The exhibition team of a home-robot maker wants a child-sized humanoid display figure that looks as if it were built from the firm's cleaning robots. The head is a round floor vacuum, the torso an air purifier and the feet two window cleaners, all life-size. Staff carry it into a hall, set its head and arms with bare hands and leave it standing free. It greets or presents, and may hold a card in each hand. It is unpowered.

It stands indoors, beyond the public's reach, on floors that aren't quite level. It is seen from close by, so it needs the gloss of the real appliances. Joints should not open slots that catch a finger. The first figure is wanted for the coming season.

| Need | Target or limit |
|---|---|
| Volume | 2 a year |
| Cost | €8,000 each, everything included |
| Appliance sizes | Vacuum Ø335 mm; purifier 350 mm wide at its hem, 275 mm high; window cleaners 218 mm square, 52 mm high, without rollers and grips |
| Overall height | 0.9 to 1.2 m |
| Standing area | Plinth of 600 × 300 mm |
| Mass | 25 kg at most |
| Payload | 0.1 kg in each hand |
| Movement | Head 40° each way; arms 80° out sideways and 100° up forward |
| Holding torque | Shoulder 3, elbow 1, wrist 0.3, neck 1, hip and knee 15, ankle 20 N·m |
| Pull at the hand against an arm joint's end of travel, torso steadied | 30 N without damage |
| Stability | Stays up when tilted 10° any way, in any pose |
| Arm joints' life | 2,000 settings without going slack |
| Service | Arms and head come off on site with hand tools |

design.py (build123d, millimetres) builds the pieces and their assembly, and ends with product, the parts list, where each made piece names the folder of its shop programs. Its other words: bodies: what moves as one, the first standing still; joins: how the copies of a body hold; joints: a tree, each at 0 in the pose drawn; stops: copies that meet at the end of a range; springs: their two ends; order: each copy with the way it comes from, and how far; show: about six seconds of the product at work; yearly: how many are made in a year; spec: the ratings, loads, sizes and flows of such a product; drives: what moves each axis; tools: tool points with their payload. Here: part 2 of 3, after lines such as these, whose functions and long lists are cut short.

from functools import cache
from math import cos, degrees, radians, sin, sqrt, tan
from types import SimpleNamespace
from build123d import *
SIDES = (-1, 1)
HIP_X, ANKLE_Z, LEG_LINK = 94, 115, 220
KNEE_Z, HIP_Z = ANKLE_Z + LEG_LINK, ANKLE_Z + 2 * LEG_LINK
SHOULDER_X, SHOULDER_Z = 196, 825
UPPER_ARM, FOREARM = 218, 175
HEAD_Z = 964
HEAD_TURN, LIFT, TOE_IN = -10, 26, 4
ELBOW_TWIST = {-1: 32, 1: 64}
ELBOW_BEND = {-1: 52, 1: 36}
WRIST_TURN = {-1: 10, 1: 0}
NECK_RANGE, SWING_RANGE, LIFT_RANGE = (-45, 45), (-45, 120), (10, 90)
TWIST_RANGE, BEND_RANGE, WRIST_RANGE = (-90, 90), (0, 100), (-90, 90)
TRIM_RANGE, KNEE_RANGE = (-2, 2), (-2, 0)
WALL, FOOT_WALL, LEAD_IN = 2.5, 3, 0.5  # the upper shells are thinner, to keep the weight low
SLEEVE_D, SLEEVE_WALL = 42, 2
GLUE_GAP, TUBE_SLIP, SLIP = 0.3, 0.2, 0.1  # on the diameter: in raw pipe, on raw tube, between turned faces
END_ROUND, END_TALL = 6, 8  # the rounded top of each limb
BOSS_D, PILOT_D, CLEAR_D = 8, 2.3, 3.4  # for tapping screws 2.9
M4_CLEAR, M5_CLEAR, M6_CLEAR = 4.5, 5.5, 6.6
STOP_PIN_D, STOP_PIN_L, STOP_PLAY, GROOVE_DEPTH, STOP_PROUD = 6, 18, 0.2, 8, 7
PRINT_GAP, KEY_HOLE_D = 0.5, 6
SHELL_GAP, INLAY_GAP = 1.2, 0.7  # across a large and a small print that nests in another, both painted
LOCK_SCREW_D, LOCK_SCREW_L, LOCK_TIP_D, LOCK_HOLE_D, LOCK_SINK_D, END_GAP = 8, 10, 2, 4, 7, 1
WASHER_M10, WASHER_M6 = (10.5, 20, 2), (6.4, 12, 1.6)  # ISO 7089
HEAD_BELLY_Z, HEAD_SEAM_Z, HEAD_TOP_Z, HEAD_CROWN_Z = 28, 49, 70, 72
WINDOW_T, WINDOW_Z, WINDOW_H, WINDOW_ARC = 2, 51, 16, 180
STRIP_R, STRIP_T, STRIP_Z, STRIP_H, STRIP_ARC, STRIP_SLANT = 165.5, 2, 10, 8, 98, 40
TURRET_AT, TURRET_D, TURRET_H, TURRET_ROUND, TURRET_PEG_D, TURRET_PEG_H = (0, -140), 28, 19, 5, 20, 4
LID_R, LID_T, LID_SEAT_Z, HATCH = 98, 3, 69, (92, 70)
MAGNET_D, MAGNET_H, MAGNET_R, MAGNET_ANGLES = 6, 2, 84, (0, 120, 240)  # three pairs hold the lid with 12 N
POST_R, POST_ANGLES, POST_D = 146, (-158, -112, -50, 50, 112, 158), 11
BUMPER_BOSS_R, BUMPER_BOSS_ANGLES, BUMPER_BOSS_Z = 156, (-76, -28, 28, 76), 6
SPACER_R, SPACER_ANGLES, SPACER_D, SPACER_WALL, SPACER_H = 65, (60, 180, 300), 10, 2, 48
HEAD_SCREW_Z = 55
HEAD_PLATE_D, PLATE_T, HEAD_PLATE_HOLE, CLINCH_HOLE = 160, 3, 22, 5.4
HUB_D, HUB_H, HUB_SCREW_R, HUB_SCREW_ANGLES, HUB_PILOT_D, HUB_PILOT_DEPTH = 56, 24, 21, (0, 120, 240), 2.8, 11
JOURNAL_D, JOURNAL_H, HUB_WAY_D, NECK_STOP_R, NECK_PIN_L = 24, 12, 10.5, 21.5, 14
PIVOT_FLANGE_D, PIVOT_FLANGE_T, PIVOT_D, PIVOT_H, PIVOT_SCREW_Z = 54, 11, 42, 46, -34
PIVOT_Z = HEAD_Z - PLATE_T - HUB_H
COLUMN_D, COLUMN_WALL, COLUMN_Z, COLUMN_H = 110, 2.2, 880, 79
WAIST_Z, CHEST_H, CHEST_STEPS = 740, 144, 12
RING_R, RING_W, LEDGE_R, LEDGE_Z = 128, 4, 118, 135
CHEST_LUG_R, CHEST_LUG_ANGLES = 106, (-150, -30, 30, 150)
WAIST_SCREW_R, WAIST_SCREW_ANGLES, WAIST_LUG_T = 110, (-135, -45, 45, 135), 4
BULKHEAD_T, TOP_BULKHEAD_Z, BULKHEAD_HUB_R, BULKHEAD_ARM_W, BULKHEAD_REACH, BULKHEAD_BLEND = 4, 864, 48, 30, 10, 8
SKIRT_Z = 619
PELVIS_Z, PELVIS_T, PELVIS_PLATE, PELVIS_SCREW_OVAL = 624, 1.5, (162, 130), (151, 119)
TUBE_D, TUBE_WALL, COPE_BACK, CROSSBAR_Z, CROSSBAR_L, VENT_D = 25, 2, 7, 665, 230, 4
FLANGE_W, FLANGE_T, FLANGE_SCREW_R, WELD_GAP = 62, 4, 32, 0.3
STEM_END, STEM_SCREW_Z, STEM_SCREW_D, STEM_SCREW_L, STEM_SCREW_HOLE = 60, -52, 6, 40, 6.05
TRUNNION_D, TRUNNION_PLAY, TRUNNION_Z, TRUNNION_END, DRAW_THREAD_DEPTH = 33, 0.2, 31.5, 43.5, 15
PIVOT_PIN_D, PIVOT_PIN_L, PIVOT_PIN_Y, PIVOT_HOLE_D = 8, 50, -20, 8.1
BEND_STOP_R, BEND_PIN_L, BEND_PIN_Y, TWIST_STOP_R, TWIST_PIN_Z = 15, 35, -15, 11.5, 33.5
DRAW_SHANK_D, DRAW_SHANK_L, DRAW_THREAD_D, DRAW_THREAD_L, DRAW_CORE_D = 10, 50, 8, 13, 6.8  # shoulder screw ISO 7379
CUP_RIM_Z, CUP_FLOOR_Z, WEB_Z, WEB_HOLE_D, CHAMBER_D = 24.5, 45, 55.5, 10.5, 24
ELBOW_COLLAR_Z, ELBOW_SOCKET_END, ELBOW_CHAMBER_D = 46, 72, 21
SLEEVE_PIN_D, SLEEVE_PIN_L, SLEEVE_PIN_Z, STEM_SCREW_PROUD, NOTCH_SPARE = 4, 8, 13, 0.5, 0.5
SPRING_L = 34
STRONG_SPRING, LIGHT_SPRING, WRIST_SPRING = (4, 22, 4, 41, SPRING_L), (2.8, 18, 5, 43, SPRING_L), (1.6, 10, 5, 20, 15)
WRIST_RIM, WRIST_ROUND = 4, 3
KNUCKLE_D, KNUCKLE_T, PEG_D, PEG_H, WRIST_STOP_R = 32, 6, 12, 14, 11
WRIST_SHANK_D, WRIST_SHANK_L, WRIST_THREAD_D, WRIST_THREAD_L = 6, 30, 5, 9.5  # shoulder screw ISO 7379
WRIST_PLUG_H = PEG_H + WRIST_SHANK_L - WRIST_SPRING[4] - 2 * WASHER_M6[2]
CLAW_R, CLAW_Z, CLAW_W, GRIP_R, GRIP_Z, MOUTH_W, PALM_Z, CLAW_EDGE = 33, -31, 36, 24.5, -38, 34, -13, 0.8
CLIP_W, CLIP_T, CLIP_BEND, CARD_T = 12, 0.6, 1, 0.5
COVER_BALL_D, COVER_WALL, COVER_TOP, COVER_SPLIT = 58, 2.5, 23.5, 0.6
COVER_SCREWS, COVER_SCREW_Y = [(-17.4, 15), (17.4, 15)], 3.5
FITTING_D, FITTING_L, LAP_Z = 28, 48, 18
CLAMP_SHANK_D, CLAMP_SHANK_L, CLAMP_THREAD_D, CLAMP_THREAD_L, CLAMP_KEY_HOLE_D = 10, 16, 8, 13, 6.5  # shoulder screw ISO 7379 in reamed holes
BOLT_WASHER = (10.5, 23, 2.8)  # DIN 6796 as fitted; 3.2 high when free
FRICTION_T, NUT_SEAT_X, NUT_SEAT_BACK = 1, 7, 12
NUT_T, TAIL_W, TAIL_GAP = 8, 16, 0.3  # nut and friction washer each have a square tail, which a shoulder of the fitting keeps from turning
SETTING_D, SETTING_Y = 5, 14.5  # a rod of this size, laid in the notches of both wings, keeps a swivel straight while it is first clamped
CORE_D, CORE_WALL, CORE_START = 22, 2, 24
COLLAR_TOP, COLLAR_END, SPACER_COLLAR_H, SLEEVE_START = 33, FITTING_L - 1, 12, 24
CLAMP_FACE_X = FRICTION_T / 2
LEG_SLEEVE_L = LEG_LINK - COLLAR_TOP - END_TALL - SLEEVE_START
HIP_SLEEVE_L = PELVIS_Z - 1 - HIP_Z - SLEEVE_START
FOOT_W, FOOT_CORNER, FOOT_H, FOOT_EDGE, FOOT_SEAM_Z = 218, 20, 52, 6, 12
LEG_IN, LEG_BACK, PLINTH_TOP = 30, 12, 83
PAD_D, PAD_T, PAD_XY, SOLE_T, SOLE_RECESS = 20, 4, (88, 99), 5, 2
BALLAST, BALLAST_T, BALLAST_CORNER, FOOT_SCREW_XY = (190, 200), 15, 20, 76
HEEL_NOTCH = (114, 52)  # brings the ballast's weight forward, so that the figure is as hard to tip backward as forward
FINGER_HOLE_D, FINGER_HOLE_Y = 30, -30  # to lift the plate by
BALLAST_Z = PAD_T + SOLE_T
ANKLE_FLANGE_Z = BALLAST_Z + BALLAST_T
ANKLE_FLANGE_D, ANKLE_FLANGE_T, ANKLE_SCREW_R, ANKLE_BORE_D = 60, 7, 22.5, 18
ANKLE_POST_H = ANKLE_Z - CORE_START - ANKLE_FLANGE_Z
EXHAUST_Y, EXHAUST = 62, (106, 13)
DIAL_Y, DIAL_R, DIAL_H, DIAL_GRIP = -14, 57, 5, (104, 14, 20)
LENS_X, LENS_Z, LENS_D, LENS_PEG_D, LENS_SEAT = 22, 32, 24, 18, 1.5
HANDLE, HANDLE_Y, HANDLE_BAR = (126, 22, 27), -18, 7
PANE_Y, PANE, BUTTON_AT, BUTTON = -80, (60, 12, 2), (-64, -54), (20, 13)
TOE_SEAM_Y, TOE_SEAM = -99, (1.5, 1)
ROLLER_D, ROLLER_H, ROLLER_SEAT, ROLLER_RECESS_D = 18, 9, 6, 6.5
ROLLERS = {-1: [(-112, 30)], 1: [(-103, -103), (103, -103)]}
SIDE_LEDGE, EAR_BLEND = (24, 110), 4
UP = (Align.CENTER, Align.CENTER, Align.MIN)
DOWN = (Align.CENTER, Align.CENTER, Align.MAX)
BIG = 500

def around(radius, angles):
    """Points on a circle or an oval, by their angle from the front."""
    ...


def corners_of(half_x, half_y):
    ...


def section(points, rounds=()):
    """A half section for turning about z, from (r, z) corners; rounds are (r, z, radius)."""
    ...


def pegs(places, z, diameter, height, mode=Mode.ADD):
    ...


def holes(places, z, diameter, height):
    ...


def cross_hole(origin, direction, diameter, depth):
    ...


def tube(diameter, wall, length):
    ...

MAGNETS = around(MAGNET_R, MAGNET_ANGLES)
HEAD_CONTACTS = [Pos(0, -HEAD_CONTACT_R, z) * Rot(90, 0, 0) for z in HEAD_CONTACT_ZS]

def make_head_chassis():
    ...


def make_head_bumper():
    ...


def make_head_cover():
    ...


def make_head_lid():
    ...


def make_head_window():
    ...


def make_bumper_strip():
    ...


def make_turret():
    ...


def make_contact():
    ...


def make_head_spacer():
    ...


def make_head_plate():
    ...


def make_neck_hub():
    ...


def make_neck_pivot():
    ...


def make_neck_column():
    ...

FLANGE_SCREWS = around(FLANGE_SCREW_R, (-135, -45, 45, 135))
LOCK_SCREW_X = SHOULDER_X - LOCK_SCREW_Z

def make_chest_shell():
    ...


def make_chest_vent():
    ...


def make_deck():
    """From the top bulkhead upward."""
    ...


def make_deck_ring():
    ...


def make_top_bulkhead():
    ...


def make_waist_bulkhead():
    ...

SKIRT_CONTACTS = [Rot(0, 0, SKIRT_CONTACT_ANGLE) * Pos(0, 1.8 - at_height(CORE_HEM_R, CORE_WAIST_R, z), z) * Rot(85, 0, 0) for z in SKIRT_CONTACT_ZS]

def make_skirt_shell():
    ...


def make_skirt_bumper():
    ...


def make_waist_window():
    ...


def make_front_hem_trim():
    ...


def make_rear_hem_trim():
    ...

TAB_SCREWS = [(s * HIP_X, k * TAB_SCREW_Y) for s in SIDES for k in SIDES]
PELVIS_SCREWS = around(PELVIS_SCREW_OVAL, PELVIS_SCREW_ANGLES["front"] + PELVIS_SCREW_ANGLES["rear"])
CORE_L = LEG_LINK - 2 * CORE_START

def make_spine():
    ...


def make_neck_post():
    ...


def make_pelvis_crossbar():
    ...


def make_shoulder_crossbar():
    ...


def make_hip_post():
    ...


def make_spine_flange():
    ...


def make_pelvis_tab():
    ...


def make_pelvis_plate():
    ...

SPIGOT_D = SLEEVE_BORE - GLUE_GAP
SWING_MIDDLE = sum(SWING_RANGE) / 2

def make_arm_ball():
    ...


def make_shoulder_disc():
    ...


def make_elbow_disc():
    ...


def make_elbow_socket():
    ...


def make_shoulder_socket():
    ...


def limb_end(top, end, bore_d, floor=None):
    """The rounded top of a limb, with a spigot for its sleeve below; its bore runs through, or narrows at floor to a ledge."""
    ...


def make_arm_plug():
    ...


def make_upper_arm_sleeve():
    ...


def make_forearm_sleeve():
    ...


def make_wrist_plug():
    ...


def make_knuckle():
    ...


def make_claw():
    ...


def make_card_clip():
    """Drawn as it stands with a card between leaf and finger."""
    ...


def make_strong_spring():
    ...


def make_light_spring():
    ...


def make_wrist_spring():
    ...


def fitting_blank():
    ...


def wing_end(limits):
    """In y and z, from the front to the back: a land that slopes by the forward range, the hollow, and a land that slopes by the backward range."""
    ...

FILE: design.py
def wing_fitting(limits):
    """A wing on a socket that is welded to its tube. A swivel's upper fitting is its lower one turned over."""
    r, end = FITTING_D / 2, wing_end(limits)
    with BuildPart() as fitting:
        add(fitting_blank())
        with Locations((-CLAMP_FACE_X, 0, -LAP_Z)):
            Box(FITTING_D, 2 * FITTING_D, FITTING_L, align=(Align.MIN, Align.CENTER, Align.MIN), mode=Mode.SUBTRACT)
        with Locations((-NUT_SEAT_X, 0, -NUT_SEAT_BACK)):  # seat of the spring washer or the nut
            Box(FITTING_D, 2 * FITTING_D, FITTING_L, align=(Align.MAX, Align.CENTER, Align.MIN), mode=Mode.SUBTRACT)
        with BuildSketch(Plane.YZ):  # the stop lands
            with BuildLine():
                ThreePointArc(*end[1:4])
                Polyline(end[3], end[4], (end[4][0], FITTING_L), (end[0][0], FITTING_L), end[0], end[1])
            make_face()
        extrude(amount=FITTING_D, both=True, mode=Mode.SUBTRACT)
        cross_hole((0, 0, 0), (-1, 0, 0), CLAMP_SHANK_D, r)
        cross_hole((0, SETTING_Y, 0), (-1, 0, 0), SETTING_D, r)
    return fitting.part


def make_swivel_fitting():
    return wing_fitting(TRIM_RANGE)


def make_knee_fitting():
    return wing_fitting(KNEE_RANGE)


def make_friction_washer():
    with BuildPart() as piece:
        with BuildSketch():
            Circle(FITTING_D / 2)
            Rectangle(TAIL_W, LAP_Z - TAIL_GAP, align=(Align.CENTER, Align.MAX))
            Circle(CLAMP_SHANK_D / 2 + 0.15, mode=Mode.SUBTRACT)
            with Locations((SETTING_Y, 0)):
                Circle(SETTING_D / 2 + 0.5, mode=Mode.SUBTRACT)
        extrude(amount=FRICTION_T)
    return piece.part


def make_clamp_nut():
    with BuildPart() as piece:
        with BuildSketch():
            Circle(TAIL_W / 2)
            Rectangle(NUT_SEAT_BACK - TAIL_GAP, TAIL_W, align=(Align.MAX, Align.CENTER))
        extrude(amount=NUT_T)
        holes([(0, 0)], 0, CLAMP_THREAD_D, NUT_T)  # M8
    return piece.part


def make_leg_core():
    with BuildPart() as core:
        add(tube(CORE_D, CORE_WALL, CORE_L))
        cross_hole((0, 0, CORE_L / 2), (0, 1, 0), VENT_D, CORE_D)
    return core.part


def make_leg_sleeve():
    return tube(SLEEVE_D, SLEEVE_WALL, LEG_SLEEVE_L)


def make_hip_sleeve():
    return tube(SLEEVE_D, SLEEVE_WALL, HIP_SLEEVE_L)


def make_top_collar():
    with BuildPart() as collar:
        revolve(limb_end(COLLAR_TOP, COLLAR_END, FITTING_D + GLUE_GAP), Axis.Z)
    return collar.part


def make_spacer_collar():
    with BuildPart() as collar:
        Cylinder(SPIGOT_D / 2, SPACER_COLLAR_H, align=UP)
        holes([(0, 0)], 0, FITTING_D + GLUE_GAP, SPACER_COLLAR_H)
        chamfer(collar.edges().filter_by(GeomType.CIRCLE), LEAD_IN)
    return collar.part


def ball_cover(side):
    """The front (-1) or rear (1) half, clamped on the upper fitting."""
    r = COVER_BALL_D / 2
    with BuildPart() as room:
        Sphere(r - COVER_WALL)
        holes([(0, 0)], LAP_Z + 1, COVER_BALL_D, r)
        for x, z in COVER_SCREWS:
            cross_hole((x, -r, z), (0, 1, 0), 6.6, COVER_BALL_D)
    with BuildPart() as cover:
        Sphere(r)
        add(room.part, mode=Mode.SUBTRACT)
        holes([(0, 0)], COVER_TOP, COVER_BALL_D, r)
        holes([(0, 0)], 0, FITTING_D, r)
        with BuildSketch():  # the lower fitting swings in this opening
            SlotCenterToCenter(5, FITTING_D + 1, rotation=90)
        extrude(amount=-r, mode=Mode.SUBTRACT)
        cross_hole((-COVER_BALL_D, 0, 0), (1, 0, 0), CLAMP_KEY_HOLE_D, 2 * COVER_BALL_D)  # for the key, in both sides so that it fits either leg
        with Locations((0, side * COVER_SPLIT / 2, 0)):
            Box(BIG, BIG, BIG, align=(Align.CENTER, Align.MIN if side > 0 else Align.MAX, Align.CENTER), mode=Mode.INTERSECT)
        for x, z in COVER_SCREWS:
            if side > 0:
                cross_hole((x, 0, z), (0, 1, 0), 2.6, r)
                cross_hole((x, COVER_SCREW_Y, z), (0, 1, 0), 4.6, r)
            else:
                cross_hole((x, 0, z), (0, -1, 0), 1.7, 8)
    return cover.part


def make_front_ball_cover():
    return ball_cover(-1)


def make_rear_ball_cover():
    return ball_cover(1)


# ---------------------------------------------------------------- feet


def leg_on_foot(side):
    return (-side * LEG_IN, LEG_BACK)


ANKLE_SCREWS = around(ANKLE_SCREW_R, (-135, -45, 45, 135))
BALLAST_HOLES = [(LEG_IN + x, LEG_BACK + y) for x, y in around(ANKLE_SCREW_R, [t - TOE_IN for t in (-135, -45, 45, 135)])]
FOOT_SCREWS = corners_of(FOOT_SCREW_XY, FOOT_SCREW_XY)


def make_ankle_flange():
    r, post, bore, c = ANKLE_FLANGE_D / 2, CORE_D / 2, ANKLE_BORE_D / 2, LEAD_IN
    with BuildPart() as flange:
        revolve(section([(bore, 0), (r - c, 0), (r, c), (r, ANKLE_FLANGE_T), (post, ANKLE_FLANGE_T), (post, ANKLE_POST_H - c), (post - c, ANKLE_POST_H), (bore, ANKLE_POST_H)], [(post, ANKLE_FLANGE_T, 2)]), Axis.Z)
        holes(ANKLE_SCREWS, 0, 6, ANKLE_FLANGE_T)  # M6
    return flange.part


def make_ballast_plate():  # turned over for the left foot
    with BuildPart() as plate:
        with BuildSketch():
            RectangleRounded(*BALLAST, BALLAST_CORNER)
            with Locations((0, BALLAST[1] / 2)):
                RectangleRounded(HEEL_NOTCH[0], 2 * HEEL_NOTCH[1], BALLAST_CORNER / 2, mode=Mode.SUBTRACT)
        extrude(amount=BALLAST_T)
        holes(FOOT_SCREWS, 0, M4_CLEAR, BALLAST_T)
        holes(BALLAST_HOLES, 0, M6_CLEAR, BALLAST_T)
        holes([(0, FINGER_HOLE_Y)], 0, FINGER_HOLE_D, BALLAST_T)
    return plate.part


def foot_base(side):
    with BuildPart() as base:
        with BuildSketch(Plane.XY.offset(PAD_T)) as outline:
            RectangleRounded(FOOT_W, FOOT_W, FOOT_CORNER)
            with Locations(*ROLLERS[side]):  # ears for the rollers
                if side < 0:
                    SlotOverall(SIDE_LEDGE[1], SIDE_LEDGE[0], rotation=90)
                else:
                    Circle(ROLLER_D / 2 + 0.5)
            if side > 0:
                fillet([v for x, y in ROLLERS[side] for v in outline.vertices().filter_by(lambda v: abs(Vector(v.X - x, v.Y - y).length - ROLLER_D / 2 - 0.5) < 0.01)
                        if max(abs(v.X), abs(v.Y)) < FOOT_W / 2], EAR_BLEND)
        extrude(amount=FOOT_SEAM_Z - PAD_T)
        with BuildSketch(Plane.XY.offset(FOOT_SEAM_Z)):  # lip that locates the housing
            RectangleRounded(FOOT_W - 2 * FOOT_WALL - SHELL_GAP, FOOT_W - 2 * FOOT_WALL - SHELL_GAP, FOOT_CORNER - FOOT_WALL)
            with Locations(*ROLLERS[side]):
                Circle(ROLLER_D / 2 + 4, mode=Mode.SUBTRACT)
        extrude(amount=FOOT_WALL)
        with BuildSketch(Plane.XY.offset(BALLAST_Z)):  # pocket for the ballast, in a solid rim that carries the pads
            RectangleRounded(BALLAST[0] + 0.8, BALLAST[1] + 0.8, BALLAST_CORNER)
        extrude(amount=FOOT_H, mode=Mode.SUBTRACT)
        holes(FOOT_SCREWS, PAD_T, 9, SOLE_RECESS)  # keeps the screw heads off the floor
        holes(FOOT_SCREWS, PAD_T, M4_CLEAR + 0.3, SOLE_T)
        holes([(-side * x, y) for x, y in BALLAST_HOLES], PAD_T, 12, SOLE_T)  # the ankle screws are reached from below
        holes(ROLLERS[side], PAD_T, PILOT_D, FOOT_SEAM_Z)
    return base.part


def make_dial_foot_base():
    return foot_base(-1)


def make_handle_foot_base():
    return foot_base(1)


def foot_housing(side, top_feature):
    """The square shell with its exhaust slot, roller notches, screw bosses and the plinth under the ankle."""
    leg, roof = [leg_on_foot(side)], FOOT_H - FOOT_WALL
    with BuildPart() as room:
        with BuildSketch(Plane.XY.offset(FOOT_SEAM_Z)):
            RectangleRounded(FOOT_W - 2 * FOOT_WALL, FOOT_W - 2 * FOOT_WALL, FOOT_CORNER - FOOT_WALL)
        extrude(amount=roof - FOOT_SEAM_Z)
        fillet(room.edges().group_by(Axis.Z)[-1], FOOT_EDGE - FOOT_WALL)
        holes(ROLLERS[side], FOOT_SEAM_Z, ROLLER_D + 7, ROLLER_H + 4)
        holes([(0, DIAL_Y)] if side < 0 else leg, roof - 3, 2 * DIAL_R + 12 if side < 0 else SLEEVE_D + 8, 3)
    with BuildPart() as plinth:
        pegs(leg, roof, SLEEVE_D, PLINTH_TOP - roof)
        fillet(plinth.edges().sort_by(Axis.Z)[-1], END_ROUND - 1)
    with BuildPart() as housing:
        with BuildSketch(Plane.XY.offset(FOOT_SEAM_Z)):
            RectangleRounded(FOOT_W, FOOT_W, FOOT_CORNER)
        extrude(amount=FOOT_H - FOOT_SEAM_Z)
        fillet(housing.edges().group_by(Axis.Z)[-1], FOOT_EDGE)
        chamfer(housing.edges().group_by(Axis.Z)[0], 1)
        add(room.part, mode=Mode.SUBTRACT)
        if side < 0:
            holes([(0, DIAL_Y)], roof, 2 * DIAL_R + 6, FOOT_WALL)
        add(top_feature)
        add(plinth.part)
        holes(leg, FOOT_SEAM_Z, SLEEVE_D - 2 * FOOT_WALL, PLINTH_TOP - 5 - FOOT_SEAM_Z)
        holes(leg, FOOT_SEAM_Z, FITTING_D + 1.4, PLINTH_TOP)
        holes(ROLLERS[side], FOOT_SEAM_Z, ROLLER_D + 2, ROLLER_H + 1)
        with BuildSketch(Plane.XY.offset(FOOT_H)):
            with Locations((0, EXHAUST_Y)):
                SlotOverall(*EXHAUST)
        extrude(amount=-FOOT_WALL, mode=Mode.SUBTRACT)
        pegs(FOOT_SCREWS, ANKLE_FLANGE_Z, 11, roof - ANKLE_FLANGE_Z)
        holes(FOOT_SCREWS, ANKLE_FLANGE_Z, 3.3, 20)
    return housing.part


def make_dial_foot_housing():
    length, thick, tall = DIAL_GRIP
    top = FOOT_H + DIAL_H
    with BuildPart() as grip:
        with BuildSketch(Plane.XZ.offset(-DIAL_Y)):
            with BuildLine():
                arch = ThreePointArc((-length / 2, top + 3), (0, top + tall), (length / 2, top + 3))
                Polyline(arch @ 1, (length / 2, top - 3), (-length / 2, top - 3), arch @ 0)
            make_face()
        extrude(amount=thick / 2, both=True)
        fillet(grip.edges().filter_by(GeomType.CIRCLE), 3)
    with BuildPart() as dial:
        pegs([(0, DIAL_Y)], FOOT_H - FOOT_WALL, 2 * DIAL_R, DIAL_H + FOOT_WALL)
        fillet(dial.edges().sort_by(Axis.Z)[-1], 2)
        add(grip.part)
    with BuildPart() as housing:
        add(foot_housing(-1, dial.part))
        cross_hole((LENS_X, -FOOT_W / 2, LENS_Z), (0, 1, 0), LENS_D + PRINT_GAP, LENS_SEAT)
        cross_hole((LENS_X, -FOOT_W / 2, LENS_Z), (0, 1, 0), LENS_PEG_D + PRINT_GAP, FOOT_WALL)
    return housing.part


def make_handle_foot_housing():
    length, deep, tall = HANDLE
    with BuildPart() as handle:
        with BuildSketch(Plane.XZ.offset(-HANDLE_Y)):
            with Locations((0, FOOT_H - 2 + tall / 2)):
                SlotOverall(length, tall)
                SlotOverall(length - 2 * HANDLE_BAR, tall - 2 * HANDLE_BAR, mode=Mode.SUBTRACT)
        extrude(amount=deep / 2, both=True)
        fillet(handle.edges().filter_by(Axis.Y, reverse=True), 1.5)
    with BuildPart() as housing:
        add(foot_housing(1, handle.part))
        with BuildSketch(Plane.XY.offset(FOOT_H)):
            with Locations(BUTTON_AT):
                SlotOverall(*BUTTON)
        extrude(amount=2)
        with BuildSketch(Plane.XY.offset(FOOT_H)):
            with Locations((0, PANE_Y)):
                SlotOverall(PANE[0] + PRINT_GAP, PANE[1] + PRINT_GAP)
        extrude(amount=-1.5, mode=Mode.SUBTRACT)
        with Locations((0, TOE_SEAM_Y, FOOT_H - TOE_SEAM[1])):  # seam across the toe
            Box(FOOT_W, *TOE_SEAM, align=UP, mode=Mode.SUBTRACT)
    return housing.part


def make_foot_lens():
    r, peg = LENS_D / 2, LENS_PEG_D / 2
    with BuildPart() as lens:
        revolve(section([(0, -4), (peg - LEAD_IN, -4), (peg, LEAD_IN - 4), (peg, 0), (r, 0), (r, 3), (0, 3)], [(r, 3, 1.5)]), Axis.Z)
    return lens.part


def make_foot_pane():
    with BuildPart() as pane:
        with BuildSketch():
            SlotOverall(PANE[0], PANE[1])
        extrude(amount=PANE[2])
    return pane.part


def make_roller():
    r, recess = ROLLER_D / 2, ROLLER_RECESS_D / 2
    with BuildPart() as roller:
        revolve(section([(CLEAR_D / 2, 0), (r - LEAD_IN, 0), (r, LEAD_IN), (r, ROLLER_H), (recess, ROLLER_H), (recess, ROLLER_SEAT), (CLEAR_D / 2, ROLLER_SEAT)], [(r, ROLLER_H, 2)]), Axis.Z)
    return roller.part


# ---------------------------------------------------------------- bought parts


def screw(d, length, head_d, head_h, key=0, crown=0.1, point=0.0):
    """Bearing face at z = 0, shank toward -z; a hexagon socket of size key, or a cross recess."""
    tip = [(0, -length), (d * 0.1, -length), (d / 2, point - length)] if point else [(0, -length), (d * 0.38, -length), (d / 2, d * 0.12 - length)]
    with BuildPart() as piece:
        revolve(section([*tip, (d / 2, 0), (head_d / 2, 0), (head_d / 2, head_h), (0, head_h)], [(head_d / 2, head_h, crown * head_h)]), Axis.Z)
        with BuildSketch(Plane.XY.offset(head_h)):
            if key:
                RegularPolygon(key / 2, 6, major_radius=False)
            else:
                Rectangle(d, d / 4)
                Rectangle(d / 4, d)
        extrude(amount=-0.55 * head_h, mode=Mode.SUBTRACT)
    return piece.part


def cap_screw(d, length):  # ISO 4762
    head_d, key = {4: (7, 3)}[d]
    return screw(d, length, head_d, d, key)


def button_screw(d, length):  # ISO 7380
    head_d, key = {5: (9.5, 3), 6: (10.5, 4)}[d]
    return screw(d, length, head_d, 0.55 * d, key, crown=0.85)


def tapping_screw(d, length):
    return screw(d, length, 1.9 * d, 0.83 * d, crown=0.45, point=0.8 * d)


def set_screw(d, length, tip_d=None):  # ISO 4026, or ISO 4027 with a cone that ends at tip_d
    cone = (d - tip_d) / 2 if tip_d else 0.6
    tip = [(d / 2 - cone, -length), (d / 2, cone - length)]
    with BuildPart() as piece:
        revolve(section([(0, -length), *tip, (d / 2, 0), (0, 0)]), Axis.Z)
        with BuildSketch():
            RegularPolygon(d / 4, 6, major_radius=False)
        extrude(amount=-0.4 * d, mode=Mode.SUBTRACT)
    return piece.part


def shoulder_screw(shank_d, shank_l, thread_d, thread_l):  # ISO 7379
    head_d, head_h, key = {6: (10, 4.5, 3), 10: (16, 7, 5)}[shank_d]
    with BuildPart() as piece:
        add(screw(thread_d, shank_l + thread_l, head_d, head_h, key))
        Cylinder((shank_d - 0.03) / 2, shank_l, align=DOWN)  # f9
    return piece.part


def washer(bore, outside, thickness):  # a conical one is drawn as the room that it takes
    return tube(outside, (outside - bore) / 2, thickness)


def grooved_pin(d, length):  # the three grooves, whose ridges stand 0.3 over the diameter and make the press fit, are left out
    with BuildPart() as piece:
        Cylinder(d / 2, length, align=UP)
        chamfer(piece.edges().filter_by(GeomType.CIRCLE), d / 10)
    return piece.part


def make_clinch_nut():
    with BuildPart() as piece:
        revolve(section([(2, -0.9), (CLINCH_HOLE / 2, -0.9), (CLINCH_HOLE / 2, 0), (3.95, 0), (3.95, 2), (2, 2)]), Axis.Z)
    return piece.part


def make_sole_pad():
    with BuildPart() as pad:
        Cone(0.42 * PAD_D, PAD_D / 2, PAD_T, align=DOWN)
    return pad.part


def make_magnet():
    with BuildPart() as magnet:
        Cylinder(MAGNET_D / 2, MAGNET_H, align=UP)
    return magnet.part


# ---------------------------------------------------------------- places

FLIP = Rot(180, 0, 0)
HEAD = Pos(0, 0, HEAD_Z) * Rot(0, 0, HEAD_TURN)
NECK = Pos(0, 0, PIVOT_Z)
WAIST, SKIRT = Pos(0, 0, WAIST_Z), Pos(0, 0, SKIRT_Z)
TO_BACK = Rot(-90, 0, 0)  # turns z toward +y
HEAD_PLATE = HEAD * Pos(0, 0, -PLATE_T)
NECK_SPRING_Z = HUB_H + WASHER_M10[2]
ARM_SPRING_Z = WEB_Z + WASHER_M10[2]
WRIST_SPRING_Z = WRIST_PLUG_H + WASHER_M6[2]
LOCK_SCREW_Y = (TUBE_D - LOCK_SINK_D + LOCK_TIP_D) / 2 + LOCK_SCREW_L


def frame(origin, x_dir, z_dir):
    return Plane(origin, x_dir=x_dir, z_dir=z_dir).location


def ball_joint(side, centre, inward, neutral, toward, bend):
    """Socket, disc and ball of one arm joint. inward points into the socket; the limb bends toward "toward", which the groove centres on "neutral"."""
    disc_frame = frame(centre, toward, inward)
    return SimpleNamespace(centre=centre, inward=inward, pin_axis=toward.cross(inward), socket=frame(centre, neutral, inward), disc=disc_frame,
                           ball=disc_frame * Rot(0, -bend, 0) * Rot(0, 0, 180 if side > 0 else 0))


def arm(side):
    forward, down = Vector(0, -1, 0), Vector(0, 0, -1)
    along = Vector(side * sin(radians(LIFT)), 0, -cos(radians(LIFT)))
    across = Vector(-side * cos(radians(LIFT)), 0, -sin(radians(LIFT)))
    swing, twist = radians(SWING_MIDDLE), radians(ELBOW_TWIST[side])
    top = Vector(side * SHOULDER_X, 0, SHOULDER_Z)
    shoulder = ball_joint(side, top, Vector(-side, 0, 0), down * cos(swing) + forward * sin(swing), down, 90 - LIFT)
    elbow = ball_joint(side, top + along * UPPER_ARM, -along, forward, forward * cos(twist) + across * sin(twist), ELBOW_BEND[side])
    wrist = elbow.ball * Pos(0, 0, -FOREARM)
    return SimpleNamespace(shoulder=shoulder, elbow=elbow, twist_axis=forward.cross(across), wrist=wrist, hand=wrist * Rot(0, 0, WRIST_TURN[side]))


ARMS = [arm(s) for s in SIDES]
ARM_JOINTS = [j for a in ARMS for j in (a.shoulder, a.elbow)]
UPPER_SLEEVES = [a.shoulder.ball * Pos(0, 0, ELBOW_COLLAR_Z - UPPER_ARM) for a in ARMS]
FORE_SLEEVES = [a.wrist * Pos(0, 0, WRIST_RIM) for a in ARMS]
SWIVELS = [(s, Pos(s * HIP_X, 0, z)) for s in SIDES for z in (ANKLE_Z, KNEE_Z, HIP_Z)]
TRIM_FITTINGS, KNEE_FITTINGS = ([Pos(s * HIP_X, 0, z) * Rot(0, over, 0) for over in (0, 180) for s in SIDES for z in heights] for heights in ((ANKLE_Z, HIP_Z), (KNEE_Z,)))
BOLT_SEATS, NUT_SEATS = ([p * Rot(0, k * s * 90, 0) * Pos(0, 0, NUT_SEAT_X) for s, p in SWIVELS] for k in (1, -1))
LINKS = [Pos(s * HIP_X, 0, z) for s in SIDES for z in (ANKLE_Z, KNEE_Z)]
FEET = {s: Pos(s * HIP_X, 0, 0) * Rot(0, 0, -s * TOE_IN) * Pos(s * LEG_IN, -LEG_BACK, 0) for s in SIDES}
ANKLE_FLANGES = [Pos(s * HIP_X, 0, ANKLE_FLANGE_Z) for s in SIDES]


def on(place, points, z, turn=Location()):
    return [place * Pos(x, y, z) * turn for x, y in points]


if __name__ == "__main__":
    contact, flange, tab, post, spacer = make_contact(), make_spine_flange(), make_pelvis_tab(), make_hip_post(), make_head_spacer()
    ball, arm_plug, stem_screw, magnet = make_arm_ball(), make_arm_plug(), set_screw(STEM_SCREW_D, STEM_SCREW_L), make_magnet()
    shoulder_socket, elbow_socket, shoulder_disc, elbow_disc = make_shoulder_socket(), make_elbow_socket(), make_shoulder_disc(), make_elbow_disc()
    strong_spring, light_spring, wrist_spring = make_strong_spring(), make_light_spring(), make_wrist_spring()
    upper_sleeve, fore_sleeve, wrist_plug, knuckle, claw = make_upper_arm_sleeve(), make_forearm_sleeve(), make_wrist_plug(), make_knuckle(), make_claw()
    card_clip = make_card_clip()
    fitting, knee_fitting, core, leg_sleeve, hip_sleeve = make_swivel_fitting(), make_knee_fitting(), make_leg_core(), make_leg_sleeve(), make_hip_sleeve()
    top_collar, spacer_collar, front_cover, rear_cover = make_top_collar(), make_spacer_collar(), make_front_ball_cover(), make_rear_ball_cover()
    ankle_flange, ballast, roller, pad, clinch_nut = make_ankle_flange(), make_ballast_plate(), make_roller(), make_sole_pad(), make_clinch_nut()
    st13, st19 = tapping_screw(2.9, 13), tapping_screw(2.9, 19)
    cover_screw, hub_screw, foot_screw = tapping_screw(2.2, 9.5), tapping_screw(3.5, 13), tapping_screw(4.2, 32)
    draw_screw, wrist_bolt = shoulder_screw(DRAW_SHANK_D, DRAW_SHANK_L, DRAW_THREAD_D, DRAW_THREAD_L), shoulder_screw(WRIST_SHANK_D, WRIST_SHANK_L, WRIST_THREAD_D, WRIST_THREAD_L)
    clamp_bolt, clamp_nut = shoulder_screw(CLAMP_SHANK_D, CLAMP_SHANK_L, CLAMP_THREAD_D, CLAMP_THREAD_L), make_clamp_nut()
    head_screw, lock_screw, wrist_screw = cap_screw(4, 60), set_screw(LOCK_SCREW_D, LOCK_SCREW_L, LOCK_TIP_D), button_screw(WRIST_THREAD_D, 16)
    tab_screw, ankle_screw, bulkhead_screw, deck_screw = button_screw(6, 8), button_screw(6, 25), button_screw(5, 10), button_screw(5, 22)
    spring_washer, wrist_washer, bolt_washer = washer(*WASHER_M10), washer(*WASHER_M6), washer(*BOLT_WASHER)
    friction_washer, sleeve_pin = make_friction_washer(), grooved_pin(SLEEVE_PIN_D, SLEEVE_PIN_L)
    pivot_pin, bend_pin, stop_pin = grooved_pin(PIVOT_PIN_D, PIVOT_PIN_L), grooved_pin(STOP_PIN_D, BEND_PIN_L), grooved_pin(STOP_PIN_D, STOP_PIN_L)
    torso = Location()

    assembly = Compound(children=[
        Pos(0, 0, CROSSBAR_Z) * make_pelvis_crossbar(),  # Pelvis crossbar-1
        Pos(0, 0, CROSSBAR_Z + COPE_BACK) * make_spine(),  # Spine-1
        *[Pos(s * HIP_X, 0, HIP_Z + CORE_START) * post for s in SIDES],  # Hip post
        Pos(0, 0, SHOULDER_Z) * make_shoulder_crossbar(),  # Shoulder crossbar-1
        Pos(0, 0, SHOULDER_Z + COPE_BACK) * make_neck_post(),  # Neck post-1
        *[Pos(0, 0, z - FLANGE_T) * flange for z in (WAIST_Z - BULKHEAD_T, TOP_BULKHEAD_Z)],  # Spine flange
        *[Pos(s * HIP_X, 0, PELVIS_Z + PELVIS_T) * tab for s in SIDES],  # Pelvis tab
        Pos(0, 0, PELVIS_Z) * make_pelvis_plate(),  # Pelvis plate-1
        *[p * tab_screw for p in on(torso, TAB_SCREWS, PELVIS_Z, FLIP)],  # Tab screw
        SKIRT * make_skirt_shell(),  # Skirt shell-1
        SKIRT * make_skirt_bumper(),  # Skirt bumper-1
        SKIRT * make_waist_window(),  # Waist window-1
        SKIRT * make_front_hem_trim(),  # Front hem trim-1
        SKIRT * make_rear_hem_trim(),  # Rear hem trim-1
        *[SKIRT * p * contact for p in SKIRT_CONTACTS],  # Contact
        *[p * st13 for p in on(torso, PELVIS_SCREWS, PELVIS_Z, FLIP)],  # Skirt screw
        Pos(0, 0, WAIST_Z - BULKHEAD_T) * make_waist_bulkhead(),  # Waist bulkhead-1
        *[p * bulkhead_screw for p in on(WAIST, FLANGE_SCREWS, 0)],  # Bulkhead screw
        WAIST * make_chest_shell(),  # Chest shell-1
        WAIST * make_chest_vent(),  # Chest vent-1
        *[p * st19 for p in on(WAIST, around(WAIST_SCREW_R, WAIST_SCREW_ANGLES), WAIST_LUG_T)],  # Waist screw
        Pos(0, 0, TOP_BULKHEAD_Z) * make_top_bulkhead(),  # Top bulkhead-1
        *[p * st13 for p in on(torso, around(CHEST_LUG_R, CHEST_LUG_ANGLES), TOP_BULKHEAD_Z + BULKHEAD_T)],  # Chest screw
        WAIST * Pos(0, 0, LEDGE_Z) * make_deck_ring(),  # Deck ring-1
        Pos(0, 0, TOP_BULKHEAD_Z + BULKHEAD_T) * make_deck(),  # Deck-1
        *[p * deck_screw for p in on(torso, FLANGE_SCREWS, COLUMN_Z)],  # Deck screw
        Pos(0, 0, COLUMN_Z) * make_neck_column(),  # Neck column-1
        NECK * make_neck_pivot(),  # Neck pivot-1
        NECK * Pos(0, LOCK_SCREW_Y, PIVOT_SCREW_Z) * TO_BACK * lock_screw,  # Neck set screw-1
        NECK * Pos(0, NECK_STOP_R, STOP_PROUD - NECK_PIN_L) * grooved_pin(STOP_PIN_D, NECK_PIN_L),  # Neck stop pin-1
        *[NECK * Pos(0, 0, z) * spring_washer for z in (HUB_H, NECK_SPRING_Z + SPRING_L)],  # Neck washer

        NECK * Pos(0, 0, NECK_SPRING_Z) * light_spring,  # Light spring-1
        NECK * Pos(0, 0, JOURNAL_H + DRAW_SHANK_L) * draw_screw,  # Neck screw-1
        HEAD_PLATE * Pos(0, 0, -HUB_H) * make_neck_hub(),  # Neck hub-1
        HEAD_PLATE * make_head_plate(),  # Head plate-1
        *[p * hub_screw for p in on(HEAD, around(HUB_SCREW_R, HUB_SCREW_ANGLES), 0)],  # Hub screw
        *[p * clinch_nut for p in on(HEAD_PLATE, around(SPACER_R, SPACER_ANGLES), 0, FLIP)],  # Clinch nut
        HEAD * make_head_chassis(),  # Head chassis-1
        HEAD * make_head_bumper(),  # Head bumper-1
        HEAD * Pos(0, 0, STRIP_Z) * make_bumper_strip(),  # Bumper strip-1
        *[HEAD * p * contact for p in HEAD_CONTACTS],  # Contact
        *[p * st13 for p in on(HEAD, around(BUMPER_BOSS_R, BUMPER_BOSS_ANGLES), BUMPER_BOSS_Z - WALL, FLIP)],  # Bumper screw
        *[p * spacer for p in on(HEAD, around(SPACER_R, SPACER_ANGLES), WALL)],  # Head spacer
        HEAD * make_head_cover(),  # Head cover-1
        HEAD * Pos(0, 0, WINDOW_Z) * make_head_window(),  # Head window-1
        HEAD * Pos(*TURRET_AT, HEAD_TOP_Z) * make_turret(),  # Turret-1
        *[p * st13 for p in on(HEAD, around(POST_R, POST_ANGLES), HEAD_SEAM_Z - WALL, FLIP)],  # Housing screw
        *[p * head_screw for p in on(HEAD, around(SPACER_R, SPACER_ANGLES), HEAD_SCREW_Z)],  # Head screw
        HEAD * Pos(0, 0, LID_SEAT_Z) * make_head_lid(),  # Head lid-1
        *[p * magnet for p in on(HEAD, MAGNETS, LID_SEAT_Z - MAGNET_H)],  # Cover magnet
        *[p * magnet for p in on(HEAD, MAGNETS, LID_SEAT_Z)],  # Lid magnet
        *[a.shoulder.socket * shoulder_socket for a in ARMS],  # Shoulder socket
        *[Pos(s * LOCK_SCREW_X, LOCK_SCREW_Y, SHOULDER_Z) * TO_BACK * lock_screw for s in SIDES],  # Lock screw
        *[a.elbow.socket * elbow_socket for a in ARMS],  # Elbow socket
        *[a.shoulder.disc * shoulder_disc for a in ARMS],  # Shoulder disc
        *[a.elbow.disc * elbow_disc for a in ARMS],  # Elbow disc
        *[j.disc * Pos(-TWIST_STOP_R, 0, TWIST_PIN_Z) * stop_pin for j in ARM_JOINTS],  # Twist pin
        *[j.disc * Pos(0, 0, WEB_Z) * spring_washer for j in ARM_JOINTS],  # Seat washer
        *[a.shoulder.disc * Pos(0, 0, ARM_SPRING_Z) * strong_spring for a in ARMS],  # Strong spring
        *[a.elbow.disc * Pos(0, 0, ARM_SPRING_Z) * light_spring for a in ARMS],  # Light spring
        *[j.disc * Pos(0, 0, ARM_SPRING_Z + SPRING_L) * spring_washer for j in ARM_JOINTS],  # Head washer
        *[j.disc * Pos(0, 0, TRUNNION_END + DRAW_SHANK_L) * draw_screw for j in ARM_JOINTS],  # Draw screw
        *[j.ball * ball for j in ARM_JOINTS],  # Arm ball
        *[j.ball * Pos(0, PIVOT_PIN_Y, 0) * TO_BACK * pivot_pin for j in ARM_JOINTS],  # Pivot pin
        *[j.ball * Pos(0, BEND_PIN_Y, -BEND_STOP_R) * TO_BACK * bend_pin for j in ARM_JOINTS],  # Bend pin
        *[j.ball * arm_plug for j in ARM_JOINTS],  # Arm plug
        *[j.ball * Pos(0, SLEEVE_D / 2 + STEM_SCREW_PROUD, STEM_SCREW_Z) * TO_BACK * stem_screw for j in ARM_JOINTS],  # Stem screw
        *[p * upper_sleeve for p in UPPER_SLEEVES],  # Upper arm sleeve
        *[p * fore_sleeve for p in FORE_SLEEVES],  # Forearm sleeve
        *[p * Pos(0, SLEEVE_D / 2 - SLEEVE_PIN_L, SLEEVE_PIN_Z) * TO_BACK * sleeve_pin for p in UPPER_SLEEVES + FORE_SLEEVES],  # Sleeve pin
        *[a.wrist * wrist_plug for a in ARMS],  # Wrist plug
        *[a.hand * knuckle for a in ARMS],  # Knuckle
        *[a.hand * Pos(0, WRIST_STOP_R, STOP_PROUD - STOP_PIN_L) * stop_pin for a in ARMS],  # Wrist pin
        *[a.hand * claw for a in ARMS],  # Claw
        *[a.hand * card_clip for a in ARMS],  # Card clip
        *[a.hand * Pos(0, 0, PALM_Z - CLIP_T) * FLIP * wrist_screw for a in ARMS],  # Wrist screw
        *[a.hand * Pos(0, 0, z) * wrist_washer for a in ARMS for z in (WRIST_PLUG_H, WRIST_SPRING_Z + WRIST_SPRING[4])],  # Wrist washer
        *[a.hand * Pos(0, 0, WRIST_SPRING_Z) * wrist_spring for a in ARMS],  # Wrist spring
        *[a.hand * Pos(0, 0, PEG_H + WRIST_SHANK_L) * wrist_bolt for a in ARMS],  # Wrist bolt
        *[p * fitting for p in TRIM_FITTINGS],  # Swivel fitting
        *[p * knee_fitting for p in KNEE_FITTINGS],  # Knee fitting
        *[p * Plane.YZ.offset(-CLAMP_FACE_X).location * friction_washer for s, p in SWIVELS],  # Friction washer
        *[p * bolt_washer for p in BOLT_SEATS],  # Bolt washer
        *[p * Pos(0, 0, BOLT_WASHER[2]) * clamp_bolt for p in BOLT_SEATS],  # Clamp bolt
        *[p * clamp_nut for p in NUT_SEATS],  # Clamp nut
        *[p * front_cover for s, p in SWIVELS],  # Front ball cover
        *[p * rear_cover for s, p in SWIVELS],  # Rear ball cover
        *[p * Pos(x, COVER_SCREW_Y, z) * TO_BACK * cover_screw for s, p in SWIVELS for x, z in COVER_SCREWS],  # Cover screw
        *[p * Pos(0, 0, SLEEVE_START) * spacer_collar for s, p in SWIVELS],  # Spacer collar
        *[p * Pos(0, 0, CORE_START) * core for p in LINKS],  # Leg core
        *[p * Pos(0, 0, SLEEVE_START) * leg_sleeve for p in LINKS],  # Leg sleeve
        *[p * Pos(0, 0, LEG_LINK) * top_collar for p in LINKS],  # Top collar
        *[Pos(s * HIP_X, 0, HIP_Z + SLEEVE_START) * hip_sleeve for s in SIDES],  # Hip sleeve
        *[p * ankle_flange for p in ANKLE_FLANGES],  # Ankle flange
        *[p * ankle_screw for f in ANKLE_FLANGES for p in on(f, ANKLE_SCREWS, -BALLAST_T, FLIP)],  # Ankle screw
        FEET[-1] * Pos(0, 0, BALLAST_Z) * ballast,  # Ballast plate-1
        FEET[1] * Pos(0, 0, ANKLE_FLANGE_Z) * Rot(0, 180, 0) * ballast,  # Ballast plate-2
        FEET[-1] * make_dial_foot_base(),  # Dial foot base-1
        FEET[-1] * make_dial_foot_housing(),  # Dial foot housing-1
        FEET[-1] * Pos(LENS_X, LENS_SEAT - FOOT_W / 2, LENS_Z) * Rot(90, 0, 0) * make_foot_lens(),  # Foot lens-1
        FEET[1] * make_handle_foot_base(),  # Handle foot base-1
        FEET[1] * make_handle_foot_housing(),  # Handle foot housing-1
        FEET[1] * Pos(0, PANE_Y, FOOT_H - 1.5) * make_foot_pane(),  # Foot pane-1
        *[p * roller for s in SIDES for p in on(FEET[s], ROLLERS[s], FOOT_SEAM_Z)],  # Roller
        *[p * st13 for s in SIDES for p in on(FEET[s], ROLLERS[s], FOOT_SEAM_Z + ROLLER_SEAT)],  # Roller screw
        *[p * foot_screw for s in SIDES for p in on(FEET[s], FOOT_SCREWS, PAD_T + SOLE_RECESS, FLIP)],  # Foot screw
        *[p * pad for s in SIDES for p in on(FEET[s], corners_of(*PAD_XY), PAD_T)],  # Sole pad
    ])

# ---------------------------------------------------------------- product

WHITE_PAINT, WHITE_PLASTIC = "#f4f0e8 paint", "#f4f0e8 plastic"
STEEL, ACETAL, ALUMINIUM = "mild steel S235", "acetal (POM)", "aluminium 5052-H32"


def made(material, finish, *names):
    return {name: {"folder": name.lower().replace(" ", "_"), "material": material, "finish": finish} for name in names}


def bought(size, *names, **more):
    return {name: {"bought": size, **more} for name in names}


def grooved(size, name):
    return bought(f"grooved pin {size}", name, material="steel", finish="steel")


def shouldered(shank_d, shank_l, thread_d, thread_l, *names):
    thread = {"male": True, "d": thread_d, "pitch": {5: 0.8, 8: 1.25}[thread_d], "from": [0, 0, -shank_l], "to": [0, 0, -shank_l - thread_l]}
    return bought(f"shoulder screw ISO 7379 {shank_d} x {shank_l}, M{thread_d}", *names, material="steel", finish="blackened steel", threads=[thread])


def n(name, *numbers):
    """Copies of a piece: the first, or those numbered."""
    return [f"{name}-{k}" for k in numbers or (1,)]


def every(name, count, group=1):
    """All of count copies, or the group-th such set."""
    return n(name, *range((group - 1) * count + 1, group * count + 1))


def point(place, *local):
    return [round(v, 3) for v in (place * Pos(*(local or (0, 0, 0)))).position]


def way(place, *local):
    return [round(v, 6) for v in (place * Pos(*local)).position - place.position]


def put(copies, direction=None, travel=0):
    return {"put": copies, "from": list(direction), "travel": travel} if direction else {"put": copies}


ABOVE, BELOW, FRONT, BEHIND = (0, 0, 1), (0, 0, -1), (0, -1, 0), (0, 1, 0)
HAND = {-1: "right", 1: "left"}

pieces = {
    **made("PA12", WHITE_PAINT, "Head chassis", "Head bumper", "Head cover", "Chest shell", "Deck", "Skirt shell", "Skirt bumper", "Claw",
           "Front ball cover", "Rear ball cover", "Dial foot housing", "Handle foot housing", "Dial foot base"),
    **made("PA12", "#1c1a1c paint", "Chest vent", "Waist window", "Handle foot base"),
    **made("PA12", "#4a3a34 paint", "Deck ring"),
    **made("PA12", "#a9a6a2 paint", "Front hem trim", "Rear hem trim"),
    **made("ABS", WHITE_PAINT, "Head lid"),
    **made("PC", "#101418 plastic", "Head window", "Foot pane"),
    **made("acrylic", "#e3cdb6 plastic", "Turret"),
    **made("acrylic", "#101418 plastic", "Foot lens"),
    **made("rubber", "black rubber", "Bumper strip"),
    **made("phosphor bronze", "bronze", "Contact", "Friction washer"),
    **made(ALUMINIUM, "aluminium", "Head plate", "Pelvis plate"),
    **made("ABS", WHITE_PLASTIC, "Top bulkhead", "Waist bulkhead", "Elbow socket", "Arm plug", "Wrist plug", "Top collar", "Spacer collar"),
    **made("aluminium 6061-T6", WHITE_PAINT, "Shoulder socket", "Shoulder disc", "Elbow disc", "Knuckle"),
    **made(ACETAL, WHITE_PLASTIC, "Arm ball", "Neck hub"),
    **made(ACETAL, "black plastic", "Roller"),
    **made("PA6", WHITE_PLASTIC, "Head spacer"),
    **made("PVC", WHITE_PAINT, "Neck column", "Upper arm sleeve", "Forearm sleeve", "Leg sleeve", "Hip sleeve"),
    **made("aluminium 6061-T6", "aluminium", "Neck pivot"),
    **made(STEEL, WHITE_PAINT, "Spine", "Pelvis crossbar", "Shoulder crossbar", "Neck post", "Hip post", "Spine flange", "Pelvis tab", "Swivel fitting", "Knee fitting", "Leg core", "Ankle flange"),
    **made(STEEL, "zinc steel", "Clamp nut"),
    **made(STEEL, "dark grey paint", "Ballast plate"),
    **made("spring steel", "steel", "Strong spring", "Light spring", "Wrist spring", "Card clip"),
    **bought("TAPPING 2.9x13", "Skirt screw", "Chest screw", "Bumper screw", "Housing screw", "Roller screw"),
    **bought("TAPPING 2.9x19", "Waist screw"), **bought("TAPPING 2.2x9.5", "Cover screw"),
    **bought("TAPPING 3.5x13", "Hub screw"), **bought("TAPPING 4.2x32", "Foot screw"),
    **bought("ISO7380 M6x8", "Tab screw"), **bought("ISO7380 M5x10", "Bulkhead screw"), **bought("ISO7380 M5x22", "Deck screw"), **bought("ISO7380 M5x16", "Wrist screw"),
    **bought("ISO4762 M4x60", "Head screw"), **bought("ISO7380 M6x25", "Ankle screw"),  # ankle, wrist and lock screws go in with thread-locking compound
    **bought("ISO4026 M6x40", "Stem screw"),  # with a nylon patch, since it sits in acetal
    **bought("CLINCH M4", "Clinch nut"),
    **bought("ISO7089 M10", "Neck washer", "Seat washer", "Head washer"), **bought("ISO7089 M6", "Wrist washer"),
    **grooved("ISO 8745 8 x 50", "Pivot pin"), **grooved("ISO 8745 6 x 35", "Bend pin"), **grooved("ISO 8742 6 x 18", "Wrist pin"),
    **grooved("ISO 8741 6 x 18, hardened", "Twist pin"), **grooved("ISO 8741 6 x 14", "Neck stop pin"), **grooved("ISO 8741 4 x 8", "Sleeve pin"),
    # These are drawn tight against their shoulders, so turning the limb can't undo them; shims under their heads set the friction.
    **shouldered(DRAW_SHANK_D, DRAW_SHANK_L, DRAW_THREAD_D, DRAW_THREAD_L, "Draw screw", "Neck screw"),
    **shouldered(WRIST_SHANK_D, WRIST_SHANK_L, WRIST_THREAD_D, WRIST_THREAD_L, "Wrist bolt"),
    # Its shoulder ends short of the nut, so that it clamps; the thread is greased, and is slackened for each trim.
    **shouldered(CLAMP_SHANK_D, CLAMP_SHANK_L, CLAMP_THREAD_D, CLAMP_THREAD_L, "Clamp bolt"),
    **bought("conical spring washer DIN 6796, size 10", "Bolt washer", material="spring steel", finish="blackened steel"),
    **bought("cone-point set screw ISO 4027 M8 x 10", "Lock screw", "Neck set screw", material="steel", finish="blackened steel",
             threads=[{"male": True, "d": LOCK_SCREW_D, "pitch": 1.25, "from": [0, 0, 0], "to": [0, 0, (LOCK_SCREW_D - LOCK_TIP_D) / 2 - LOCK_SCREW_L]}]),
    **bought("FOOT 20x4", "Sole pad"), **bought("MAGNET 6x2", "Cover magnet", "Lid magnet"),
}

bodies = {
    "right foot": [],  # it stands still on the floor
    "torso": [],
    "head": [*n("Neck hub"), *n("Head plate"), *every("Hub screw", 3), *every("Clinch nut", 3), *n("Head chassis"), *n("Head bumper"), *n("Bumper strip"), *n("Contact", 3, 4),
             *every("Bumper screw", 4), *every("Head spacer", 3), *n("Head cover"), *n("Head window"), *n("Turret"),
             *every("Housing screw", 6), *every("Head screw", 3), *n("Head lid"), *every("Cover magnet", 3), *every("Lid magnet", 3), *n("Neck washer", 1)],
}
joins = [[a, b, how] for how, pairs in {
    "weld": [("Hip post-1", "Pelvis crossbar-1"), ("Hip post-2", "Pelvis crossbar-1"), ("Pelvis tab-1", "Hip post-1"), ("Pelvis tab-2", "Hip post-2"), ("Spine-1", "Pelvis crossbar-1"),  # TIG fillets
             ("Spine flange-1", "Spine-1"), ("Shoulder crossbar-1", "Spine-1"), ("Neck post-1", "Shoulder crossbar-1"), ("Spine flange-2", "Neck post-1")],
    "glue": [("Waist window-1", "Skirt bumper-1"), ("Front hem trim-1", "Skirt bumper-1"), ("Rear hem trim-1", "Skirt shell-1"), ("Contact-1", "Skirt bumper-1"), ("Contact-2", "Skirt bumper-1"),
             ("Chest vent-1", "Chest shell-1"), ("Deck ring-1", "Chest shell-1"), ("Contact-3", "Head bumper-1"), ("Contact-4", "Head bumper-1"), ("Bumper strip-1", "Head bumper-1"),
             ("Head window-1", "Head cover-1"), ("Turret-1", "Head cover-1"), ("Foot lens-1", "Dial foot housing-1"), ("Foot pane-1", "Handle foot housing-1"), ("Neck column-1", "Deck-1"),
             *[(m, "Head cover-1") for m in every("Cover magnet", 3)], *[(m, "Head lid-1") for m in every("Lid magnet", 3)],
             *[(p, "Dial foot base-1") for p in every("Sole pad", 4)], *[(p, "Handle foot base-1") for p in every("Sole pad", 4, 2)]],
    "press": [("Neck stop pin-1", "Neck pivot-1"), *[(c, "Head plate-1") for c in every("Clinch nut", 3)]],
    "magnet": zip(every("Lid magnet", 3), every("Cover magnet", 3)),
}.items() for a, b in pairs]
joints, stops, springs = [], [], []


def hinge(name, fixed, moving, at, axis, limits, pose, stop, holds_by, **more):
    """A hand-set axis with the pair of copies that end its range, and the pair whose friction holds it."""
    ends = [limit - pose for limit in limits]
    joints.append({"name": name, "type": "hinge", "on": fixed, "moves": moving, "at": [round(v, 3) for v in at], "axis": [round(v, 6) for v in axis], "range": ends, "holds_by": holds_by, **more})
    stops.extend({"joint": name, "at": end, "between": stop} for end in ends)


def seated(copy, place, z, length, lower_body, upper_body):
    springs.append({"copy": copy, "from": [lower_body, point(place, 0, 0, z)], "to": [upper_body, point(place, 0, 0, z + length)]})


hinge("neck", "torso", "head", point(NECK), ABOVE, NECK_RANGE, HEAD_TURN, ["Neck stop pin-1", "Neck hub-1"], ["Neck hub-1", "Neck pivot-1"])
seated("Light spring-1", NECK, NECK_SPRING_Z, SPRING_L, "head", "torso")


def arm_joint(k, joint, disc_copy, socket_copy, spring_copy, inner, middle, outer):
    """Shares out the copies of the k-th sprung ball joint, and gives the steps that build it on the bench."""
    ball, plug = f"Arm ball-{k}", f"Arm plug-{k}"
    bodies[inner] += [socket_copy, f"Seat washer-{k}"]
    bodies[middle] = [disc_copy, f"Twist pin-{k}", spring_copy, f"Head washer-{k}", f"Draw screw-{k}"]
    bodies[outer] = [ball, f"Pivot pin-{k}", f"Bend pin-{k}", plug, f"Stem screw-{k}"]
    joins.extend([a, b, "press"] for a, b in ((f"Twist pin-{k}", disc_copy), (f"Pivot pin-{k}", ball), (f"Bend pin-{k}", ball)))
    seated(spring_copy, joint.disc, ARM_SPRING_Z, SPRING_L, inner, middle)
    inward, behind = way(joint.disc, 0, 0, 1), way(joint.ball, 0, 1, 0)
    return [
        {"group": f"{middle} disc", "steps": [put([disc_copy]), put([f"Twist pin-{k}"], inward, 20)]},
        {"group": f"{middle} joint", "steps": [put([ball]), put([f"@{middle} disc"], way(joint.ball, 0, 0, 1), 70), put([f"Pivot pin-{k}", f"Bend pin-{k}"], behind, 60),
                                               put([plug], way(joint.ball, 0, 0, -1), 40), put([f"Stem screw-{k}"], behind, 50), put([socket_copy], inward, 80),
                                               *[put([c], inward, 110) for c in (f"Seat washer-{k}", spring_copy, f"Head washer-{k}", f"Draw screw-{k}")]]},
    ]


def build_arm(k, side):
    a, hand = ARMS[k - 1], HAND[side]
    shoulder, upper, elbow, fore, claw = (f"{hand} {link}" for link in ("shoulder", "upper arm", "elbow", "forearm", "hand"))
    top, low = 2 * k - 1, 2 * k
    steps = arm_joint(top, a.shoulder, f"Shoulder disc-{k}", f"Shoulder socket-{k}", f"Strong spring-{k}", "torso", shoulder, upper)
    steps += arm_joint(low, a.elbow, f"Elbow disc-{k}", f"Elbow socket-{k}", f"Light spring-{k + 1}", upper, elbow, fore)
    elbow_pin, wrist_pin = f"Sleeve pin-{k}", f"Sleeve pin-{k + 2}"
    steps[-1]["steps"].append(put([elbow_pin], BEHIND, 20))
    bodies[upper] += [f"Upper arm sleeve-{k}", elbow_pin]
    bodies[fore] += [f"Forearm sleeve-{k}", f"Wrist plug-{k}", f"Wrist washer-{top}", wrist_pin]
    bodies[claw] = [f"{name}-{k}" for name in ("Knuckle", "Wrist pin", "Claw", "Card clip", "Wrist screw", "Wrist spring", "Wrist bolt")] + n("Wrist washer", low)
    joins.extend([[f"Upper arm sleeve-{k}", f"Arm plug-{top}", "glue"], [f"Upper arm sleeve-{k}", f"Elbow socket-{k}", "glue"], [f"Forearm sleeve-{k}", f"Arm plug-{low}", "glue"],
                  [f"Forearm sleeve-{k}", f"Wrist plug-{k}", "glue"]])  # gap-filling cement for ABS in PVC
    joins.extend([[f"Wrist pin-{k}", f"Knuckle-{k}", "press"], [elbow_pin, f"Elbow socket-{k}", "press"], [wrist_pin, f"Wrist plug-{k}", "press"]])
    seated(f"Wrist spring-{k}", a.hand, WRIST_SPRING_Z, WRIST_SPRING[4], fore, claw)
    shoulder_grip, elbow_grip = [f"Arm ball-{top}", f"Shoulder socket-{k}"], [f"Arm ball-{low}", f"Elbow socket-{k}"]
    up, down, outward = way(a.wrist, 0, 0, 1), way(a.wrist, 0, 0, -1), way(a.elbow.socket, 0, 0, -1)
    hinge(f"{hand} swing", "torso", shoulder, a.shoulder.centre, (-1, 0, 0), SWING_RANGE, 0, [f"Twist pin-{top}", f"Shoulder socket-{k}"], shoulder_grip)
    hinge(f"{hand} lift", shoulder, upper, a.shoulder.centre, -a.shoulder.pin_axis, LIFT_RANGE, LIFT, [f"Bend pin-{top}", f"Shoulder disc-{k}"], shoulder_grip)
    hinge(f"{hand} twist", upper, elbow, a.elbow.centre, a.twist_axis, TWIST_RANGE, ELBOW_TWIST[side], [f"Twist pin-{low}", f"Elbow socket-{k}"], elbow_grip)
    # Turned inward, the forearm meets the body before its stop unless the arm is lifted first.
    hinge(f"{hand} bend", elbow, fore, a.elbow.centre, a.elbow.pin_axis, BEND_RANGE, ELBOW_BEND[side], [f"Bend pin-{low}", f"Elbow disc-{k}"], elbow_grip, after={f"{hand} lift": 25})
    hinge(f"{hand} wrist", fore, claw, point(a.wrist), up, WRIST_RANGE, WRIST_TURN[side], [f"Wrist pin-{k}", f"Wrist plug-{k}"], [f"Knuckle-{k}", f"Wrist plug-{k}"])
    return steps + [
        {"group": f"{hand} wrist", "steps": [put(n("Knuckle", k)), put(n("Wrist pin", k), up, 30), put(n("Claw", k), down, 20), put(n("Card clip", k), down, 80), put(n("Wrist screw", k), down, 120), put(n("Wrist plug", k), up, 60),
                                             *[put([c], up, 40) for c in (f"Wrist washer-{top}", f"Wrist spring-{k}", f"Wrist washer-{low}", f"Wrist bolt-{k}")], put([wrist_pin], way(a.wrist, 0, 1, 0), 20)]},
        {"group": f"{hand} arm", "steps": [put([f"@{shoulder} joint"]), put(n("Upper arm sleeve", k), outward, 40), put([f"@{elbow} joint"], outward, 80),
                                           put(n("Forearm sleeve", k), down, 40), put([f"@{hand} wrist"], down, 60)]},
        put([f"@{hand} arm"], (side, 0, 0), 120),
        put(n("Lock screw", k), BEHIND, 140),
    ]


def copies_in(steps):
    return [c for step in steps for c in (copies_in(step["steps"]) if "group" in step else step["put"]) if c[0] != "@"]


def fitting_of(k, upper=False):
    """The lower or upper fitting of the k-th swivel; each leg has three, from the ankle upward."""
    leg, level = divmod(k - 1, 3)
    return f"Knee fitting-{1 + leg + 2 * upper}" if level == 1 else f"Swivel fitting-{1 + level // 2 + 2 * leg + 4 * upper}"


def build_foot(k, side):
    """Steps for the k-th foot with its ankle's lower fitting."""
    kind, fitting, hand = ("Dial", "Handle")[k - 1], fitting_of(3 * k - 2), HAND[side]
    rollers = (1,) if side < 0 else (2, 3)
    trim = put(n("Foot lens"), way(FEET[side], 0, -1, 0), 20) if side < 0 else put(n("Foot pane"), ABOVE, 40)
    joins.append([fitting, f"Ankle flange-{k}", "weld"])
    groups = [
        {"group": f"{hand} ankle post", "steps": [put(n("Ankle flange", k)), put([fitting], ABOVE, 40)]},
        {"group": f"{kind} housing", "steps": [put(n(f"{kind} foot housing")), trim]},
        {"group": f"{hand} foot", "steps": [put(n(f"{kind} foot base")), put(every("Sole pad", 4, k), BELOW, 10), put(n("Ballast plate", k), ABOVE, 20), put([f"@{hand} ankle post"], ABOVE, 10),
                                            put(every("Ankle screw", 4, k), BELOW, 30), put(n("Roller", *rollers), ABOVE, 20), put(n("Roller screw", *rollers), ABOVE, 30),
                                            put([f"@{kind} housing"], ABOVE, 130), put(every("Foot screw", 4, k), BELOW, 40)]},
    ]
    bodies[f"{hand} foot"] = copies_in(groups)
    return groups


def build_link(name, k, swivel):
    """Shin or thigh: the k-th core, from the upper fitting of one swivel to the lower fitting of the next."""
    lower, upper = fitting_of(swivel, upper=True), fitting_of(swivel + 1)
    groups = [
        {"group": f"{name} core", "steps": [put(n("Leg core", k)), put([lower], BELOW, 40), put([upper], ABOVE, 40)]},
        {"group": name, "steps": [put([f"@{name} core"]), put(n("Spacer collar", swivel), BELOW, 60), put(n("Leg sleeve", k), ABOVE, 220), put(n("Top collar", k), ABOVE, 70)]},
    ]
    bodies[name] = copies_in(groups)
    joins.extend([end, f"Leg core-{k}", "weld"] for end in (lower, upper))  # a TIG fillet all round, in a jig that holds each wing by its face and its hole
    joins.extend([[f"Top collar-{k}", upper, "glue"], [f"Top collar-{k}", f"Leg sleeve-{k}", "glue"], [f"Spacer collar-{swivel}", f"Leg sleeve-{k}", "glue"]])  # silicone, which lets go for a repair
    return groups
